Subject: Blood collection needle with Luer end

Hello,

We supply hospital wards and blood clinics. We need a disposable adapter needle that links our tube holder to a vein needle or winged set, so that one puncture fills several vacuum tubes. No blood may escape between tubes. Volume is 20 million a year, and it must be cheap.

The front is a male Luer slip to ISO 80369-7, tight at 3 bar. The holder has a right-hand, two-start thread, 6 mm across, 2.5 mm lead and 4.8 mm long, with a flat neck to seat on. The rear needle is 20 gauge to ISO 9626 and must bear a 54 N pull. Our stoppers have a 4 mm septum at the bottom of a dish, 1 mm deep and 6 mm wide at its floor. A tube should go on with at most 15 N and keep filling when let go.

The nurse must be able to screw the adapter in, at up to 150 N mm, without touching either working end. Opening it by hand should never take more than 15 N of pull or 150 N mm of twist, and nothing may come open below 3 N. It must be plain to see whether one has been opened.

We sterilise with ethylene oxide, and each piece must then stay sterile for three years at room temperature. Packed for sale, it has to fit our ward racks: 80 mm long and 10 mm across at most. It is burnt after one use, so please stay under 2 g, packaging included. No latex, PVC or DEHP.

Our plant moulds medical plastics and grinds needles. It has two limits: our presses for cured rubber do not fill walls as thin as 0.5 mm, and we have no equipment for treating the surface of plastics.

Regards,
Purchasing, clinical disposables

---

## What one blood draw asks of it

The adapter is opened, screwed into the holder, joined to the vein set, and then pierces several stoppers. The load cases are:

- 15 N of push along the needle, and 54 N of pull.
- 150 N mm through whatever the nurse holds.
- 3 bar in the Luer path. Between tubes, the valve holds only a vein's pressure.
- Three years in the pack, with any tight fit under load.

## Four choices that set the layout

| Question | Taken | Also weighed | Why it loses |
|---|---|---|---|
| Shut the needle between tubes | rubber sleeve, both valve and spring | rigid shutter with a coil spring | a spring and a sliding seal more: 40 million more pieces a year |
| Keep it sterile | two caps and a paper seal | sealed pouch | two 5 mm seals beside a 7 mm hub make 17 mm; the rack takes 10 |
| Join the caps | push fit | thread 0.5 mm deep on the same spigot | 7.9 + 2 × 0.5 + 2 × 0.55 = 10.0 mm before the label |
| Hold the needle | epoxy | press fit | 54 N / (π × 0.9 × 8 mm²) = 2.4 MPa; at friction 0.3 that takes 8 MPa of squeeze, under which polycarbonate may crack in three years |

All pieces lie on one axis. The hub sits in the long cap, Luer end down, and the short cap covers the needle.

## Room for the folded rubber

The sleeve is 18.5 mm long with a 0.5 mm wall. A stopper pushes its dome 12.5 mm down the needle, and the rubber bunches up on the hub's nose. That leaves 3.2 mm between nose and septum. The 48 mm³ of rubber above the nose then needs a bunch 4.5 mm across, and the dish's floor is 6 mm wide. A 0.8 mm wall on the same bore would fill all 6 mm.

Cured rubber doesn't fill 0.5 mm in this plant, so the sleeve is TPE. Its dome is 1 mm thick and clears the point by about 0.6 mm. The mouth has a 1.7 mm bead on a 2.0 mm neck, behind a 2.5 mm barb, so the sleeve seals there and doesn't leave with the stopper.

The needle's opening is clear of the septum from about 8 mm of travel. At full travel its lower end stands 4.7 mm beyond the septum, so a tube can back off that far and still fill.

Estimated push at breakthrough:

- Stopper friction: 0.6 × 0.55 MPa × π × 0.9 × 4 mm² = 3.7 N.
- Cutting: 4 kJ/m² × 0.9 mm = 3.6 N.
- Sleeve and its friction: about 1.4 N.

The sum is about 9 N. The needle stands 14.1 mm out of the hub and buckles at π²EI/4L² = 60 N or so, four times the 15 N limit.

## Holding 54 N in polycarbonate

The cannula sits 10 mm deep. The first 2 mm is a taper from 0.90 mm, which closes round the 0.9 mm butt, centres it and keeps epoxy out of the blood path. The other 8 mm is glued: 54 N / (π × 1.06 × 8 mm²) = 2 MPa on the seat's wall. The gap is mostly 0.10 to 0.22 mm on the diameter, and opens to 0.4 mm in a well at the nose.

Polypropylene suits the price and the gas, but epoxy holds poorly on it untreated; I estimate 24 N from adhesion alone, and the plant lacks plasma or corona treatment. So the hub is polycarbonate, which epoxy grips untreated: at an estimated 4 MPa the seat holds 4 × π × 1.06 × 8 = 107 N. It costs more and adds 0.35 cm³ × 0.3 g/cm³ = 0.1 g. It is too stiff to strip off a grooved core, so the seat is smooth. It may also crack where the butt stretches it: a taper from 0.88 mm would stretch it by 2%, while from 0.90 mm only a tube above its nominal size does.

## Luer cone and holder thread on one hub

The cone is 3.96 mm at the tip, with a 6% taper over 8.5 mm. It lies in one unsplit half of the mould, since a parting line along it could leak at 3 bar. The thread follows the holder and runs out at a chamfer. Two side slides open away from it, so the mould needn't unscrew.

## The case is the wrench

Eight splines in the long cap take four keys on the hub. The hub slides out but cannot turn, so the nurse screws it in by the cap. At 150 N mm each key carries 150 / (4 × 2.8) = 13 N on about 1.2 mm², or 11 MPa; polypropylene yields near 30. Splines and keys end in raked knife edges, so the hub finds its place from any angle. The keys' crests, 6.27 mm across at the flange, wedge lightly in the cap's 6.1 mm mouth.

The long cap's spigot falls from 7.87 to 7.37 mm, in a 7.7 mm socket. Only the short cap's thin mouth is stretched, by about 0.115 mm on the diameter. With both mouldings 0.06 mm off the wrong way, nothing of that would remain. So each moulding is held to 0.03 mm, which may cost cavities. Even then a 7.9 mm spigot would take up to 147 N mm to twist, against 134 for this one, and crests of 6.22 mm could let go at 2.3 N. The short cap touches neither hub nor sleeve, so the hub stays behind when it is pulled. The closest gap is 0.1 mm a side, at the holder thread.

The mass limit sets the walls: 0.2 mm more outside both caps adds π × 7.1 × 0.2 × 70 mm³ × 0.9 mg = 0.28 g, and 1.9 g becomes 2.2 g.

## Gas in, germs out

The gas enters by a notch in the collar under the label, goes half round the joint, up one groove in the spigot, and through two notches under the hub's flange. The notches and the groove are 0.6 mm wide and 0.15 mm deep. The label bridges the joint, and its perforation must tear before the caps turn.

## Pieces and processes

| Piece | Material | Process | What it asks of the shape |
|---|---|---|---|
| Hub | PC | multi-cavity injection mould, two slides | bore cored from both ends; gate on a 0.3 mm flat, clear of the short cap |
| Cannula | stainless steel 304 | drawn tube, cut, ground, electropolished | stock gauge, flat facets |
| Sleeve | TPE | injection mould, fed through the dome | even wall, bead small enough to strip |
| Long cap | PP medical | multi-cavity injection mould | tapered bore, no undercut, fed at the closed end |
| Short cap | PP medical | the same | gate in a recess of the closed end |
| Label | card (thin adhesive paper) | perforated and die cut | one straight strip |

Tubing, label stock, epoxy and silicone oil are bought.

## Order of assembly

1. Start the cannula, roll epoxy on its shank, push it home and cure.
2. Blow through, inspect the point and siliconise it.
3. Push the sleeve over the barb and test for leaks.
4. Seat the hub in the long cap and press on the short cap.
5. Wrap the label, box and sterilise.

## Check against the brief

| Target | Verdict |
|---|---|
| 80 × 10 mm | met: 70.5 long, 9.0 across at the label's lap |
| Under 2 g | met: 1.9 g |
| Luer, holder thread, 20 gauge | met in size: 3.96 mm at 6%; 6 mm with 2.5 lead; 0.9 mm outside. The thread's play in the holder is to be tested |
| Tight at 3 bar | to be tested |
| 54 N pull | to be tested: about 107 N estimated |
| No blood between tubes | to be tested, also on aged sleeves |
| Tube on at 15 N | about 9 N estimated; to be tested |
| Tube keeps filling when let go | to be tested: the seated sleeve pushes back with about 4 N against about 4 N of friction, but its push falls to about 1 N within 2.5 mm |
| Screwed in at 150 N mm, ends untouched | met: 11 MPa on the keys, the long cap is the handle |
| Twist to open, 150 N mm | to be tested: 62 + 60 × 0.115 / 0.145, about 110, estimated; at the tightest mouldings, 0.03 mm off, 62 + 60 × 0.175 / 0.145 = 134 |
| Covers off at 3 to 15 N | missed by the loosest mouldings once aged, the rest to be tested: short cap about 8 N estimated, and with mouldings 0.03 mm off, 0.055 to 0.175 mm of stretch gives 4 to 12 N; long cap about 7 N, and with mouldings 0.03 mm off, its mouth grips the keys by 0.10 to 0.22 mm, or 4.5 to 10 N. Creep in the pack lowers both caps' forces: polypropylene keeps about half its grip at best over three years, which leaves the loosest fits about 2 N. Each fit needs a snap bead that rests unstretched, which isn't in the model yet; whether 3 N then remains is to be tested on aged ones |
| Shows opening | to be tested: the perforation shows it if the adhesive holds on polypropylene until the ties tear |
| Gas reaches all; sterile three years | to be tested |
| No latex, PVC or DEHP | met by the choice of plastics; label adhesive to be certified |
| 20 million a year | multi-cavity moulds and roll-fed labels suit it; line rate to be tested |
| Cheap | not costed: the price of a piece has to be worked out from materials, cavities and cycle times, and put to the buyer |

Two hazards stay open. The soft sleeve doesn't protect a finger from the point, so the holder must reach past it and be burnt with the adapter still in it. And nothing locks the order in which the caps come off; the nurse has to know that the short one goes first, and that the long one stays on until the adapter is in the holder. The label must say so in print, which it doesn't yet.

Three steps hold up the release:

1. Pull-test glued polycarbonate hubs and check them for cracks.
2. Draw the caps' snap beads, then measure both caps' forces on trial mouldings, new and aged.
3. Ask the buyer how deep the holder is, if it is burnt too, and if a printed order of opening is enough.

design.py (build123d, millimetres) builds the pieces and their assembly, and ends with product, the parts list, where each made piece names the folder of its shop programs. Its other words: bodies: what moves as one, the first standing still; joins: how the copies of a body hold; joints: a tree, each at 0 in the pose drawn; after: joints that move first; holds_by: the pair that keeps a setting, or hand, or load; loose: taken away before the rest moves; flexible: thin and springy; stops: copies that meet at the end of a range; followers: pushed along until they touch; springs: their two ends; order: each copy with the way it comes from, and how far; show: about six seconds of the product at work; stands: false if it is held, hung or bolted down; comes_out: pulls right out; tube: a soft hose that may be pinched shut; prop: only held or worked on; in_place: wound, tied or threaded where it sits; yearly: how many are made in a year; spec: the ratings, loads, sizes and flows of such a product; turn: leaves its place by turning.

FILE: design.py
"""Capped multi-sample Luer adapter, 20G. All its pieces lie on the z axis; the end of a blood tube stands by it."""
from math import cos, radians, sin, tan

from build123d import *


# Case
LENGTH = 70.5
COLLAR_D, COLLAR_LEN, SHOULDER = 8.8, 6.4, 0.6
CONE_D = 7.9  # both caps, next to their collars
JOINT_Z = 39.5  # the collars meet under the label
# The long cap's tapered spigot, PLUG_GRIP over the socket at its root, stretches only the short cap's mouth, all round
SOCKET_D, PLUG_GRIP, SPIGOT_TIP_D, SPIGOT_LEN = 7.7, 0.17, 7.37, 3.5
SPIGOT_D = SOCKET_D + PLUG_GRIP
VENT_W, VENT_DEPTH = 0.6, 0.15  # of the winding way for the sterilising gas
LABEL_H = 9.5
LABEL_T = 0.06
LABEL_WRAPS, LABEL_RISE = (270, 120), 0.07  # its last part rises and sticks on its first, at the back
SLIT_PITCH, SLIT_LEN, SLIT_W = 30, 1.7, 0.1  # perforation on the caps' joint; its ties tear before the adhesive slips
LEAD_IN, EDGE_R, DRAFT = 0.2, 0.3, 0.5
POSE = -12
RIM_Z = JOINT_Z + SPIGOT_LEN

# Long cap, from its closed end
FOOT_D, FLOOR = 5.6, 1.0
RIBS, RIB_W, RIB_SPAN, RIB_LEN = 4, 0.8, 6.6, 20
FOOT_BORE, SPLINE_BORE, MOUTH_BORE = 3.7, 5.0, 6.1
SPLINES, SPLINE_W, SPLINE_END = 8, 0.9, 30
SPLINE_TOP_W, POINT, RAKE = 0.7, 20, 30  # splines and keys end in a raked knife edge, POINT to each side

# Short cap, from its mouth
SHORT_LEN = LENGTH - JOINT_Z
TOP_D, WALL, TOP_WALL = 5.6, 0.7, 1.0
RECESS_D, RECESS = 3.9, 0.7
PANELS, PANEL_Z, PANEL_LEN, PANEL_W, PANEL_TOP_W, PANEL_R = 4, 9.5, 8.5, 3.8, 3.2, 0.5  # sunk in the bore
PANEL_DEPTH = 0.2  # at the top; they run out toward the mouth

# Hub, from the flange's underside
FLANGE_D, FLANGE_T = 7.0, 1.2
GATE_FLAT = 0.3  # on the flange, so that the gate's stub stays clear of the short cap
BODY_D, BODY_LEN = 4.8, 6.0
KEYS, KEY_W, KEY_END_D, KEY_GRIP = 4, 1.0, 5.8, 0.17  # their crests wedge in the long cap's mouth
LUER_D, LUER_TAPER, LUER_LEN = 3.96, 0.06, 8.5  # ISO 80369-7 male Luer slip
THREAD_D, ROOT_D, THREAD_LEN = 6.0, 5.0, 4.8
STARTS, LEAD, CREST_W, FLANK = 2, 2.5, 0.3, 30
NECK_D, NECK_LEN, BARB_D, NOSE_D, BARB_LEN = 2.0, 1.2, 2.5, 1.9, 1.6
SEAT_D, SEAT_LEN, WELL_D, WELL_LEN = 1.0, 10.0, 1.3, 1.0  # glue seat and well
DAM_D, DAM_LEN = 0.9, 2.0  # closes round the butt, which centres it and keeps the glue from the blood
INLET_D, BORE_D, THROAT_D, THROAT_LEN = 2.2, 1.8, 0.7, 0.5
TIP_Z = -BODY_LEN - LUER_LEN
NECK_Z = FLANGE_T + THREAD_LEN
NOSE_Z = NECK_Z + NECK_LEN + BARB_LEN
SEAT_Z = NOSE_Z - SEAT_LEN

# Cannula, from its butt
CANNULA_D, CANNULA_WALL, CANNULA_LEN = 0.9, 0.15, 24  # ISO 9626 20G
BEVEL, FACET, FACET_ROLL = 18, 26, 40  # short lancet point

# Sleeve, from its mouth
SLEEVE_D, DOME_D, SLEEVE_LEN = 2.6, 2.3, 18.5
BELL_D, BELL_LEN, FLARE_LEN = 3.1, 2.9, 1.4  # the swell over the barb
SLEEVE_WALL, DOME_T = 0.5, 1.0  # thin, so that it folds down the cannula
BEAD_BORE = 1.7  # as moulded; stretched over the neck
STROKE = 12.5  # of the dome, until the rubber is bunched up on the hub's nose

# Stoppered end of a 13x75 vacuum blood tube, from the stopper's face: separate ware, which works the sleeve
TUBE_D, TUBE_BORE = 12.6, 10.8
TUBE_END = 25  # of its 75
STOPPER_D, HEAD_H, PLUG_LEN, STOPPER_R = 16, 6, 6, 1
DISH_D, DISH_DEPTH, SEPTUM_D, SEPTUM_T = 8, 1, 6, 4
PUNCTURE_D = 0.6  # the slit that the point cuts, as a round hole of the same girth, which grips the cannula
TUBE_X, APPROACH = 20, 6  # where it stands; from septum to dome once it is lined up
TUBE_H = TUBE_END + HEAD_H

STANDING = (Align.CENTER, Align.CENTER, Align.MIN)
HANGING = (Align.CENTER, Align.CENTER, Align.MAX)


def turned(points):
    """A solid of revolution about z from (diameter, z) points."""
    with BuildPart() as body:
        with BuildSketch(Plane.XZ):
            Polygon(*[(d / 2, z) for d, z in points], align=None)
        revolve(axis=Axis.Z)
    return body.part


def rims(body, *places):
    """The round edges at these (diameter, z) places."""
    return [edge for edge in body.edges().filter_by(GeomType.CIRCLE) for d, z in places
            if abs(2 * edge.radius - d) < 0.01 and abs(edge.arc_center.Z - z) < 0.01]


def spread(length):
    """What the draft adds to a diameter over this length."""
    return 2 * length * tan(radians(DRAFT))


def make_blade(plane, root_w, top_w, length, depth):
    """A rib that rises from this plane's origin to a knife edge; the edge is raked, and leaves no flat to land on."""
    shoulder = length - top_w / 2 / tan(radians(POINT))
    with BuildPart() as blade:
        with BuildSketch(plane):
            Polygon((-root_w / 2, 0), (root_w / 2, 0), (top_w / 2, shoulder), (0, length), (-top_w / 2, shoulder), align=None)
        extrude(amount=depth, dir=(cos(radians(RAKE)), 0, sin(radians(RAKE))))
    return blade.part


def make_long_cap():
    collar_z = JOINT_Z - COLLAR_LEN
    crest = Plane((SPLINE_BORE / 2, 0, SPLINE_END), x_dir=(0, 1, 0), z_dir=(1, 0, -tan(radians(DRAFT))))
    spline = make_blade(crest, SPLINE_W, SPLINE_TOP_W, RIM_Z - 3 * LEAD_IN - SPLINE_END, SPLINE_W)
    with BuildPart() as cap:
        # Cone, collar and spigot
        add(turned([(0, 0), (FOOT_D, 0), (CONE_D, collar_z - SHOULDER), (COLLAR_D - spread(COLLAR_LEN), collar_z),
                    (COLLAR_D, JOINT_Z), (SPIGOT_D, JOINT_Z), (SPIGOT_TIP_D, RIM_Z - LEAD_IN),
                    (SPIGOT_TIP_D - LEAD_IN, RIM_Z), (0, RIM_Z)]))
        fillet(rims(cap, (FOOT_D, 0)), EDGE_R)
        # Grip ribs, which grow out of the cone
        with BuildSketch(), PolarLocations(RIB_SPAN / 4, RIBS):
            RectangleRounded(RIB_SPAN / 2, RIB_W, EDGE_R)
        extrude(amount=RIB_LEN, taper=-DRAFT)
        # Bore, and the splines that turn the hub
        add(turned([(0, FLOOR), (FOOT_BORE, FLOOR), (SPLINE_BORE, SPLINE_END), (MOUTH_BORE - LEAD_IN, collar_z),
                    (MOUTH_BORE, RIM_Z - LEAD_IN), (MOUTH_BORE + LEAD_IN, RIM_Z), (0, RIM_Z)]), mode=Mode.SUBTRACT)
        fillet(rims(cap, (FOOT_BORE, FLOOR)), FLOOR / 2)
        with PolarLocations(0, SPLINES, start_angle=180 / SPLINES):
            add(spline)
        # The gas comes in by a notch in the collar and goes half round the joint in the short cap's chamfer
        with Locations((SPIGOT_D / 2, 0, JOINT_Z)):
            Box(COLLAR_D - SPIGOT_D, VENT_W, VENT_DEPTH, align=(Align.MIN, Align.CENTER, Align.MAX), mode=Mode.SUBTRACT)
        # It rises in a groove in the spigot, and two notches across the rim let it under the hub's flange
        with BuildSketch(Plane.XZ):
            Polygon((-COLLAR_D / 2, JOINT_Z), (VENT_DEPTH - SPIGOT_D / 2, JOINT_Z),
                    (VENT_DEPTH - SPIGOT_TIP_D / 2, RIM_Z), (-COLLAR_D / 2, RIM_Z), align=None)
        extrude(amount=VENT_W / 2, both=True, mode=Mode.SUBTRACT)
        with Locations((0, 0, RIM_Z)), PolarLocations(SPIGOT_D / 2, 2, start_angle=180 / KEYS):
            Box(SPIGOT_D - SPLINE_BORE, VENT_W, VENT_DEPTH, align=HANGING, mode=Mode.SUBTRACT)
    return cap.part


def make_panel(foot_d, top_d):
    """A shallow panel in the short cap's bore, which has these diameters at its two ends."""
    top_z = PANEL_Z + PANEL_LEN
    with BuildPart() as panel:
        with BuildSketch(Plane.XZ) as outline:
            Polygon((-PANEL_W / 2, PANEL_Z), (PANEL_W / 2, PANEL_Z), (PANEL_TOP_W / 2, top_z), (-PANEL_TOP_W / 2, top_z), align=None)
            fillet(outline.vertices().group_by(Axis.Y)[-1], PANEL_R)
        extrude(amount=CONE_D / 2)
        add(turned([(0, PANEL_Z), (foot_d, PANEL_Z), (top_d + 2 * PANEL_DEPTH, top_z), (0, top_z)]), mode=Mode.INTERSECT)
    return panel.part


def make_short_cap():
    recess_z, socket_z = SHORT_LEN - RECESS, COLLAR_LEN - SHOULDER
    ceiling_z, bore = recess_z - TOP_WALL, CONE_D - 2 * WALL
    bore_taper = (bore - RECESS_D) / (ceiling_z - COLLAR_LEN)
    panel = make_panel(*[bore - bore_taper * (z - COLLAR_LEN) for z in (PANEL_Z, PANEL_Z + PANEL_LEN)])
    with BuildPart() as cap:
        # Collar and cone, with a recess for the gate in the closed end
        add(turned([(0, 0), (COLLAR_D, 0), (COLLAR_D - spread(COLLAR_LEN), COLLAR_LEN), (CONE_D, COLLAR_LEN + SHOULDER),
                    (TOP_D, SHORT_LEN), (RECESS_D + LEAD_IN, SHORT_LEN), (RECESS_D, recess_z), (0, recess_z)]))
        # Chamfer, socket and bore
        add(turned([(0, 0), (SPIGOT_D + 2 * LEAD_IN, 0), (SOCKET_D - spread(2 * LEAD_IN), 2 * LEAD_IN),
                    (SOCKET_D - spread(socket_z), socket_z), (bore, COLLAR_LEN), (RECESS_D, ceiling_z), (0, ceiling_z)]),
            mode=Mode.SUBTRACT)
        fillet(rims(cap, (TOP_D, SHORT_LEN), (RECESS_D, recess_z), (RECESS_D, ceiling_z)), EDGE_R)
        with PolarLocations(0, PANELS):
            add(panel, mode=Mode.SUBTRACT)
    return cap.part


def make_thread():
    """Both starts of the holder thread, run out at a chamfer toward the nose."""
    r, pitch = THREAD_D / 2, LEAD / STARTS
    depth = (THREAD_D - ROOT_D) / 2 + 0.05  # the ridge is sunk a little into its core
    foot = CREST_W / 2 + depth * tan(radians(FLANK))
    with BuildPart() as ridge:
        with BuildLine() as path:
            Helix(LEAD, pitch, r)
        with BuildSketch(Plane.XZ):
            Polygon((r - depth, -foot), (r, -CREST_W / 2), (r, CREST_W / 2), (r - depth, foot), align=None)
        sweep(path=path.line, is_frenet=True)
    with BuildPart() as thread:
        Cylinder(ROOT_D / 2, 2 * NECK_Z, align=STANDING, rotation=(0, 0, 45))
        with Locations([(0, 0, k * pitch) for k in range(round(NECK_Z / pitch) + 1)]), PolarLocations(0, STARTS):
            add(ridge.part)
        add(turned([(0, FLANGE_T), (FLANGE_D, FLANGE_T), (FLANGE_D, NECK_Z - pitch), (ROOT_D - 2 * LEAD_IN, NECK_Z),
                    (0, NECK_Z)]), mode=Mode.INTERSECT)
    return thread.part


def make_keys():
    """Their points find the gaps between the long cap's splines before their crests grip."""
    root = Plane((BODY_D / 2 - LEAD_IN, 0, 0), x_dir=(0, -1, 0), z_dir=(1, 0, 0))
    key = make_blade(root, KEY_W, KEY_W, BODY_LEN, FLANGE_D - BODY_D)
    with BuildPart() as keys:
        with PolarLocations(0, KEYS):
            add(key)
        add(turned([(0, -BODY_LEN), (KEY_END_D, -BODY_LEN), (MOUTH_BORE + KEY_GRIP, 0), (0, 0)]), mode=Mode.INTERSECT)
    return keys.part


def make_bore():
    """Luer inlet, throat, dam, glue seat and well."""
    dam_z, well_z = SEAT_Z + DAM_LEN, NOSE_Z - WELL_LEN
    return turned([(0, TIP_Z), (INLET_D, TIP_Z), (BORE_D, SEAT_Z - 3 * THROAT_LEN), (THROAT_D, SEAT_Z - THROAT_LEN),
                   (THROAT_D, SEAT_Z), (DAM_D, SEAT_Z), (DAM_D + spread(DAM_LEN), dam_z), (SEAT_D, dam_z + LEAD_IN),
                   (SEAT_D + spread(well_z - dam_z), well_z), (WELL_D, NOSE_Z), (0, NOSE_Z)])


def make_hub():
    barb_z = NECK_Z + NECK_LEN
    with BuildPart() as hub:
        # Luer cone, body, flange with the gate's flat, neck and barb
        add(turned([(0, TIP_Z), (LUER_D, TIP_Z), (LUER_D + LUER_TAPER * LUER_LEN, -BODY_LEN),
                    (BODY_D - LEAD_IN / 2, -BODY_LEN), (BODY_D, 0), (FLANGE_D, 0), (FLANGE_D, FLANGE_T),
                    (NECK_D, FLANGE_T), (NECK_D, barb_z), (BARB_D, barb_z), (BARB_D, barb_z + LEAD_IN),
                    (NOSE_D, NOSE_Z), (0, NOSE_Z)]))
        with Locations((0, FLANGE_D - GATE_FLAT, 0)):
            Box(FLANGE_D, FLANGE_D, FLANGE_T, align=STANDING, mode=Mode.SUBTRACT)
        add(make_thread())
        fillet(rims(hub, (LUER_D, TIP_Z), (BODY_D, 0), (NECK_D, NECK_Z)), LEAD_IN)
        add(make_keys())
        add(make_bore(), mode=Mode.SUBTRACT)
    return hub.part


def point_planes():
    """The main bevel and the two side facets, each with its normal out of the steel."""
    tip = (0, (CANNULA_D - CANNULA_WALL) / 2, CANNULA_LEN)
    planes = []
    for slope, roll in (BEVEL, 0), (FACET, FACET_ROLL), (FACET, -FACET_ROLL):
        s, r = radians(slope), radians(roll)
        planes.append(Plane(tip, z_dir=(cos(s) * sin(r), -cos(s) * cos(r), sin(s))))
    return planes


def make_cannula():
    with BuildPart() as cannula:
        with BuildSketch():
            Circle(CANNULA_D / 2)
            Circle(CANNULA_D / 2 - CANNULA_WALL, mode=Mode.SUBTRACT)
        extrude(amount=CANNULA_LEN + CANNULA_D)
        for plane in point_planes():
            split(bisect_by=plane, keep=Keep.BOTTOM)
    return cannula.part


def make_sleeve():
    dome_z, blind_z, stem_z = SLEEVE_LEN - DOME_D / 2, SLEEVE_LEN - DOME_T, BELL_LEN + FLARE_LEN
    wall = [(BELL_D - spread(BELL_LEN), BELL_LEN), (SLEEVE_D, stem_z)]
    with BuildPart() as sleeve:
        # Bell, stem and dome
        add(turned([(0, 0), (BELL_D, 0), *wall, (DOME_D, dome_z), (0, dome_z)]))
        fillet(rims(sleeve, (BELL_D, 0)), EDGE_R)
        with Locations((0, 0, dome_z)):
            Sphere(DOME_D / 2, arc_size1=0, align=None)
        # Blind bore; the bead at its mouth seals on the neck and hooks behind the barb
        add(turned([(0, 0), (NECK_D + LEAD_IN, 0), (BEAD_BORE, EDGE_R), (BEAD_BORE, NECK_LEN - LEAD_IN),
                    *[(d - 2 * SLEEVE_WALL, z) for d, z in [(BELL_D, NECK_LEN), *wall, (DOME_D, blind_z)]],
                    (0, blind_z)]), mode=Mode.SUBTRACT)
        fillet(rims(sleeve, (DOME_D - 2 * SLEEVE_WALL, blind_z)), LEAD_IN)
    return sleeve.part


def make_wrap(angle):
    """A length of perforated label, curled from the y axis."""
    with BuildPart() as wrap:
        with BuildSketch(Plane.YZ), Locations(((COLLAR_D + LABEL_T) / 2, 0)):
            Rectangle(LABEL_T, LABEL_H)
        revolve(axis=Axis.Z, revolution_arc=angle)
        with PolarLocations(COLLAR_D / 2, angle // SLIT_PITCH, 90 + SLIT_PITCH / 2, angle):
            Box(SLIT_LEN, SLIT_LEN, SLIT_W, mode=Mode.SUBTRACT)
    return wrap.part


def make_label():
    first, last = (make_wrap(angle) for angle in LABEL_WRAPS)
    with BuildPart() as label:
        add(first)
        with Locations((COLLAR_D / 2, 0, 0)):
            Box(LABEL_T, LABEL_RISE, LABEL_H, align=(Align.MIN, Align.MIN, Align.CENTER))
        with Locations(Location((0, LABEL_RISE, 0), LABEL_WRAPS[0])):
            add(last)
    return label.part


def make_blood_tube():
    with BuildPart() as tube:
        with BuildSketch():
            Circle(TUBE_D / 2)
            Circle(TUBE_BORE / 2, mode=Mode.SUBTRACT)
        extrude(amount=TUBE_END)
    return tube.part


def make_tube_stopper():
    plug_z, septum_z = HEAD_H + PLUG_LEN, DISH_DEPTH + SEPTUM_T
    with BuildPart() as stopper:
        # Dished head and hollow plug, with the septum between them
        add(turned([(0, DISH_DEPTH), (SEPTUM_D, DISH_DEPTH), (DISH_D, 0), (STOPPER_D, 0), (STOPPER_D, HEAD_H),
                    (TUBE_BORE, HEAD_H), (TUBE_BORE, plug_z), (SEPTUM_D, plug_z), (SEPTUM_D, septum_z), (0, septum_z)]))
        fillet(rims(stopper, (STOPPER_D, 0), (TUBE_BORE, plug_z)), STOPPER_R)
        Hole(PUNCTURE_D / 2)
    return stopper.part


BUTT_Z, MOUTH_Z = RIM_Z + SEAT_Z, RIM_Z + NECK_Z
DOME_Z = MOUTH_Z + SLEEVE_LEN

if __name__ == "__main__":
    assembly = Compound(children=[
        Location((0, 0, RIM_Z), POSE) * make_hub(),  # Hub-1
        Location((0, 0, BUTT_Z)) * make_cannula(),  # Cannula-1
        Location((0, 0, MOUTH_Z)) * make_sleeve(),  # Sleeve-1
        Location((0, 0, 0), POSE) * make_long_cap(),  # Long cap-1
        Location((0, 0, JOINT_Z)) * make_short_cap(),  # Short cap-1
        Location((0, 0, JOINT_Z)) * make_label(),  # Label-1
        Location((TUBE_X, 0, 0)) * make_blood_tube(),  # Blood tube-1
        Location((TUBE_X, 0, TUBE_H), (0, 180, 0)) * make_tube_stopper(),  # Tube stopper-1
    ])

UP, DOWN = [0, 0, 1], [0, 0, -1]
SHORT_OFF, LONG_OFF = 70, 18  # travels at which each cap is well clear, the short one of the tube too
LINED_UP_Z, SEATED = DOME_Z + APPROACH - DISH_DEPTH, APPROACH + STROKE  # the stopper's face over the dome; its travel from there
ON_SHORT, ON_LONG, ON_FLANGE = [3.7, 0, 52], [3.6, 0, 24], [FLANGE_D / 2, 0, RIM_Z + FLANGE_T / 2]  # where fingers grip
ON_TUBE = [TUBE_X + TUBE_D / 2, 0, TUBE_END / 2]
# Force on the tube against the dome's travel
PUSH_ON = [(0, 0), (0.6, 0.2), (1.6, 3), (5.5, 9), (8, 5), (10, 5), (STROKE, 8)]
PULL_OFF = [(STROKE, 0), (12, 0.5), (10, 3), (6.5, 3), (1.5, -0.4), (0, 0)]

product = {
    "name": "Capped multi-sample Luer adapter, 20G",
    "yearly": 20_000_000,
    "pieces": {
        "Hub": {"folder": "hub", "material": "PC", "finish": "frosted clear"},
        "Cannula": {"folder": "cannula", "material": "stainless steel 304", "finish": "stainless steel"},
        # Synthetic rubber of 30 Shore A; a thermoplastic grade, which fills this thin wall
        "Sleeve": {"folder": "sleeve", "material": "TPE", "finish": "#15202a rubber"},
        "Long cap": {"folder": "long_cap", "material": "PP medical", "finish": "clear"},
        "Short cap": {"folder": "short_cap", "material": "PP medical", "finish": "clear"},
        "Label": {"folder": "label", "material": "card", "finish": "#ffffff paper", "flexible": True},  # adhesive paper
        "Blood tube": {"bought": "end of a 13x75 vacuum blood tube", "material": "PET", "finish": "clear", "grams": 1.1, "prop": True},
        "Tube stopper": {"bought": "end of a 13x75 vacuum blood tube", "material": "rubber", "finish": "grey rubber", "grams": 1.9,
                         "prop": True},
    },
    "bodies": {"adapter": ["Hub-1", "Cannula-1"], "dome": ["Sleeve-1"],
               "long cap": ["Long cap-1", "Label-1"], "short cap": ["Short cap-1"], "tube": ["Blood tube-1", "Tube stopper-1"]},
    # Epoxy is rolled on the shank with the butt already in the seat, and is drawn in as the cannula goes home
    # The cannula is siliconised after the cure, which is no step here
    "joins": [["Cannula-1", "Hub-1", "glue"], ["Sleeve-1", "Hub-1", "snap"], ["Label-1", "Long cap-1", "glue"]],
    "joints": [
        # The short cap comes off first by custom, not by a lock; once off it is laid aside, not carried along
        {"name": "long", "type": "slide", "on": "adapter", "moves": "long cap", "at": [0, 0, RIM_Z], "axis": DOWN,
         "range": [0, LONG_OFF], "comes_out": True, "after": {"short.slide": SHORT_OFF + LONG_OFF},
         "holds_by": ["Hub-1", "Long cap-1"]},
        # It is a push fit, and is free to turn and pull off only once the label has torn
        {"name": "short", "type": "turn-slide", "on": "long cap", "moves": "short cap", "at": [0, 0, JOINT_Z], "axis": UP,
         "range": {"slide": [0, SHORT_OFF + LONG_OFF], "turn": [0, 360]}, "loose": True,
         "holds_by": ["Short cap-1", "Long cap-1"]},
        # A tube pushes the dome down the cannula and the point through it; the rubber is its own return spring
        {"name": "sleeve", "type": "slide", "on": "adapter", "moves": "dome", "at": [0, 0, DOME_Z], "axis": DOWN,
         "range": [0, STROKE], "after": {"short.slide": SHORT_OFF}, "holds_by": "load"},
        {"name": "tube", "type": "turn-slide", "on": "adapter", "moves": "tube", "at": [TUBE_X / 2, 0, (TUBE_H + LINED_UP_Z) / 2],
         "axis": DOWN, "about": [0, -1, 0], "range": {"slide": [0, SEATED], "turn": [0, 180]}, "loose": True,
         "after": {"short.slide": SHORT_OFF, "tube.turn": 180}, "holds_by": ["Tube stopper-1", "Cannula-1"]},
    ],
    "followers": [{"joint": "sleeve", "between": ["Sleeve-1", "Tube stopper-1"], "toward": -1}],
    "stops": [{"joint": "long", "at": 0, "between": ["Long cap-1", "Hub-1"]},
              {"joint": "short.slide", "at": 0, "between": ["Short cap-1", "Long cap-1"]}],
    "springs": [{"copy": "Sleeve-1", "from": ["adapter", [0, 0, MOUTH_Z]], "to": ["dome", [0, 0, DOME_Z]]}],
    "order": [
        {"put": ["Hub-1"]},
        {"put": ["Cannula-1"], "from": UP, "travel": SEAT_LEN + 1},
        {"put": ["Sleeve-1"], "from": UP, "travel": SLEEVE_LEN},
        {"put": ["Long cap-1"], "from": DOWN, "travel": LONG_OFF},
        {"put": ["Short cap-1"], "from": UP, "travel": SHORT_OFF},
        {"put": ["Label-1"], "in_place": "wound"},
        {"put": ["Blood tube-1", "Tube stopper-1"], "from": UP, "travel": TUBE_H},  # by the user, not on the line
    ],
    "show": [
        {"move": {"short.turn": 90}, "seconds": 0.6},
        {"move": {"short.slide": SHORT_OFF}, "seconds": 1.1},
        {"move": {"long": LONG_OFF, "short.slide": SHORT_OFF + LONG_OFF}, "seconds": 0.8},
        {"move": {"tube.turn": 180}, "seconds": 1.0},
        {"move": {"tube.slide": SEATED}, "seconds": 1.5},
        {"move": {"tube.slide": 0}, "seconds": 1.1},
    ],
    "stands": False,
    "spec": {
        "size": [COLLAR_D + 2 * LABEL_T, COLLAR_D + 2 * LABEL_T, LENGTH], "grams": 1.9,
        "mates": [["Hub-1", "luer male"]],
        # 3 bar is the test of Luer joint, hub and bond with the cannula blocked; the sleeve holds only a vein's pressure
        "wetted": ["Hub-1", "Cannula-1", "Sleeve-1"], "meets": ["water", "blood", "ethylene oxide"], "range_c": [0, 55], "bar": 3,
        "flows": [{"of": "blood", "bar": 3, "in": [0, 0, RIM_Z + TIP_Z + 0.5], "out": [0, 0, BUTT_Z + CANNULA_LEN - 1], "bore": 0.56}],
        "loads": [{"on": "Cannula-1", "newtons": 54, "way": UP, "at": [0, 0, RIM_Z + NOSE_Z + 3]}, {"in": "Hub-1", "bar": 3}],
        "acts": [
            {"act": "twist seal open", "joint": "short.turn", "from": 0, "to": 90, "grip": "Short cap-1", "at": ON_SHORT,
             "hold": "Long cap-1", "by": [["Short cap-1", "Long cap-1"], "ties of the adhesive label, until they tear"],
             "curve": [[0, 0], [5, 110], [15, 48], [90, 46]], "source": "worked"},
            {"act": "pull short cap off", "joint": "short.slide", "from": 0, "to": 29, "grip": "Short cap-1", "at": ON_SHORT,
             "hold": "Long cap-1", "by": [["Short cap-1", "Long cap-1"]],
             "curve": [[0, 0], [0.1, 8], [0.6, 2], [0.8, 0], [29, 0]], "source": "worked"},
            {"act": "screw into holder", "mate": "tube holder", "from": 0, "to": 600, "grip": "Long cap-1", "at": ON_LONG,
             "hold": "tube holder", "by": ["thread friction", "flange seating on the holder"],
             "curve": [[0, 0], [30, 8], [570, 15], [600, 100]], "source": "usual values"},
            # From here on the hand holds the hub by the tube holder, and moves the cap, female Luer or tube
            {"act": "pull long cap off", "joint": "long", "from": 0, "to": 15, "grip": "Long cap-1", "at": ON_LONG,
             "hold": "Hub-1", "by": [["Hub-1", "Long cap-1"]],
             "curve": [[0, 0], [0.1, 7], [0.8, 3.5], [2, 0], [15, 0]], "source": "worked"},
            {"act": "luer slip", "mate": "luer female", "from": 0, "to": 5.5, "grip": "Hub-1", "at": ON_FLANGE,
             "hold": "luer female", "by": ["taper"], "curve": [[0, 0], [5, 0.5], [5.5, 25]], "source": "usual values"},
            {"act": "push tube on", "joint": "tube.slide", "from": APPROACH, "to": SEATED, "grip": "Blood tube-1", "at": ON_TUBE,
             "hold": "Hub-1", "by": ["Sleeve-1", ["Tube stopper-1", "Cannula-1"], "piercing of sleeve and stopper", "stopper friction"],
             "curve": [[APPROACH + travel, force] for travel, force in PUSH_ON], "source": "usual values, checked by sums"},
            {"act": "pull tube off", "joint": "tube.slide", "from": SEATED, "to": APPROACH, "grip": "Blood tube-1", "at": ON_TUBE,
             "hold": "Hub-1", "by": ["Sleeve-1", ["Tube stopper-1", "Cannula-1"], "stopper friction"],
             "curve": [[APPROACH + travel, force] for travel, force in PULL_OFF], "source": "usual values, checked by sums"},
        ],
    },
}
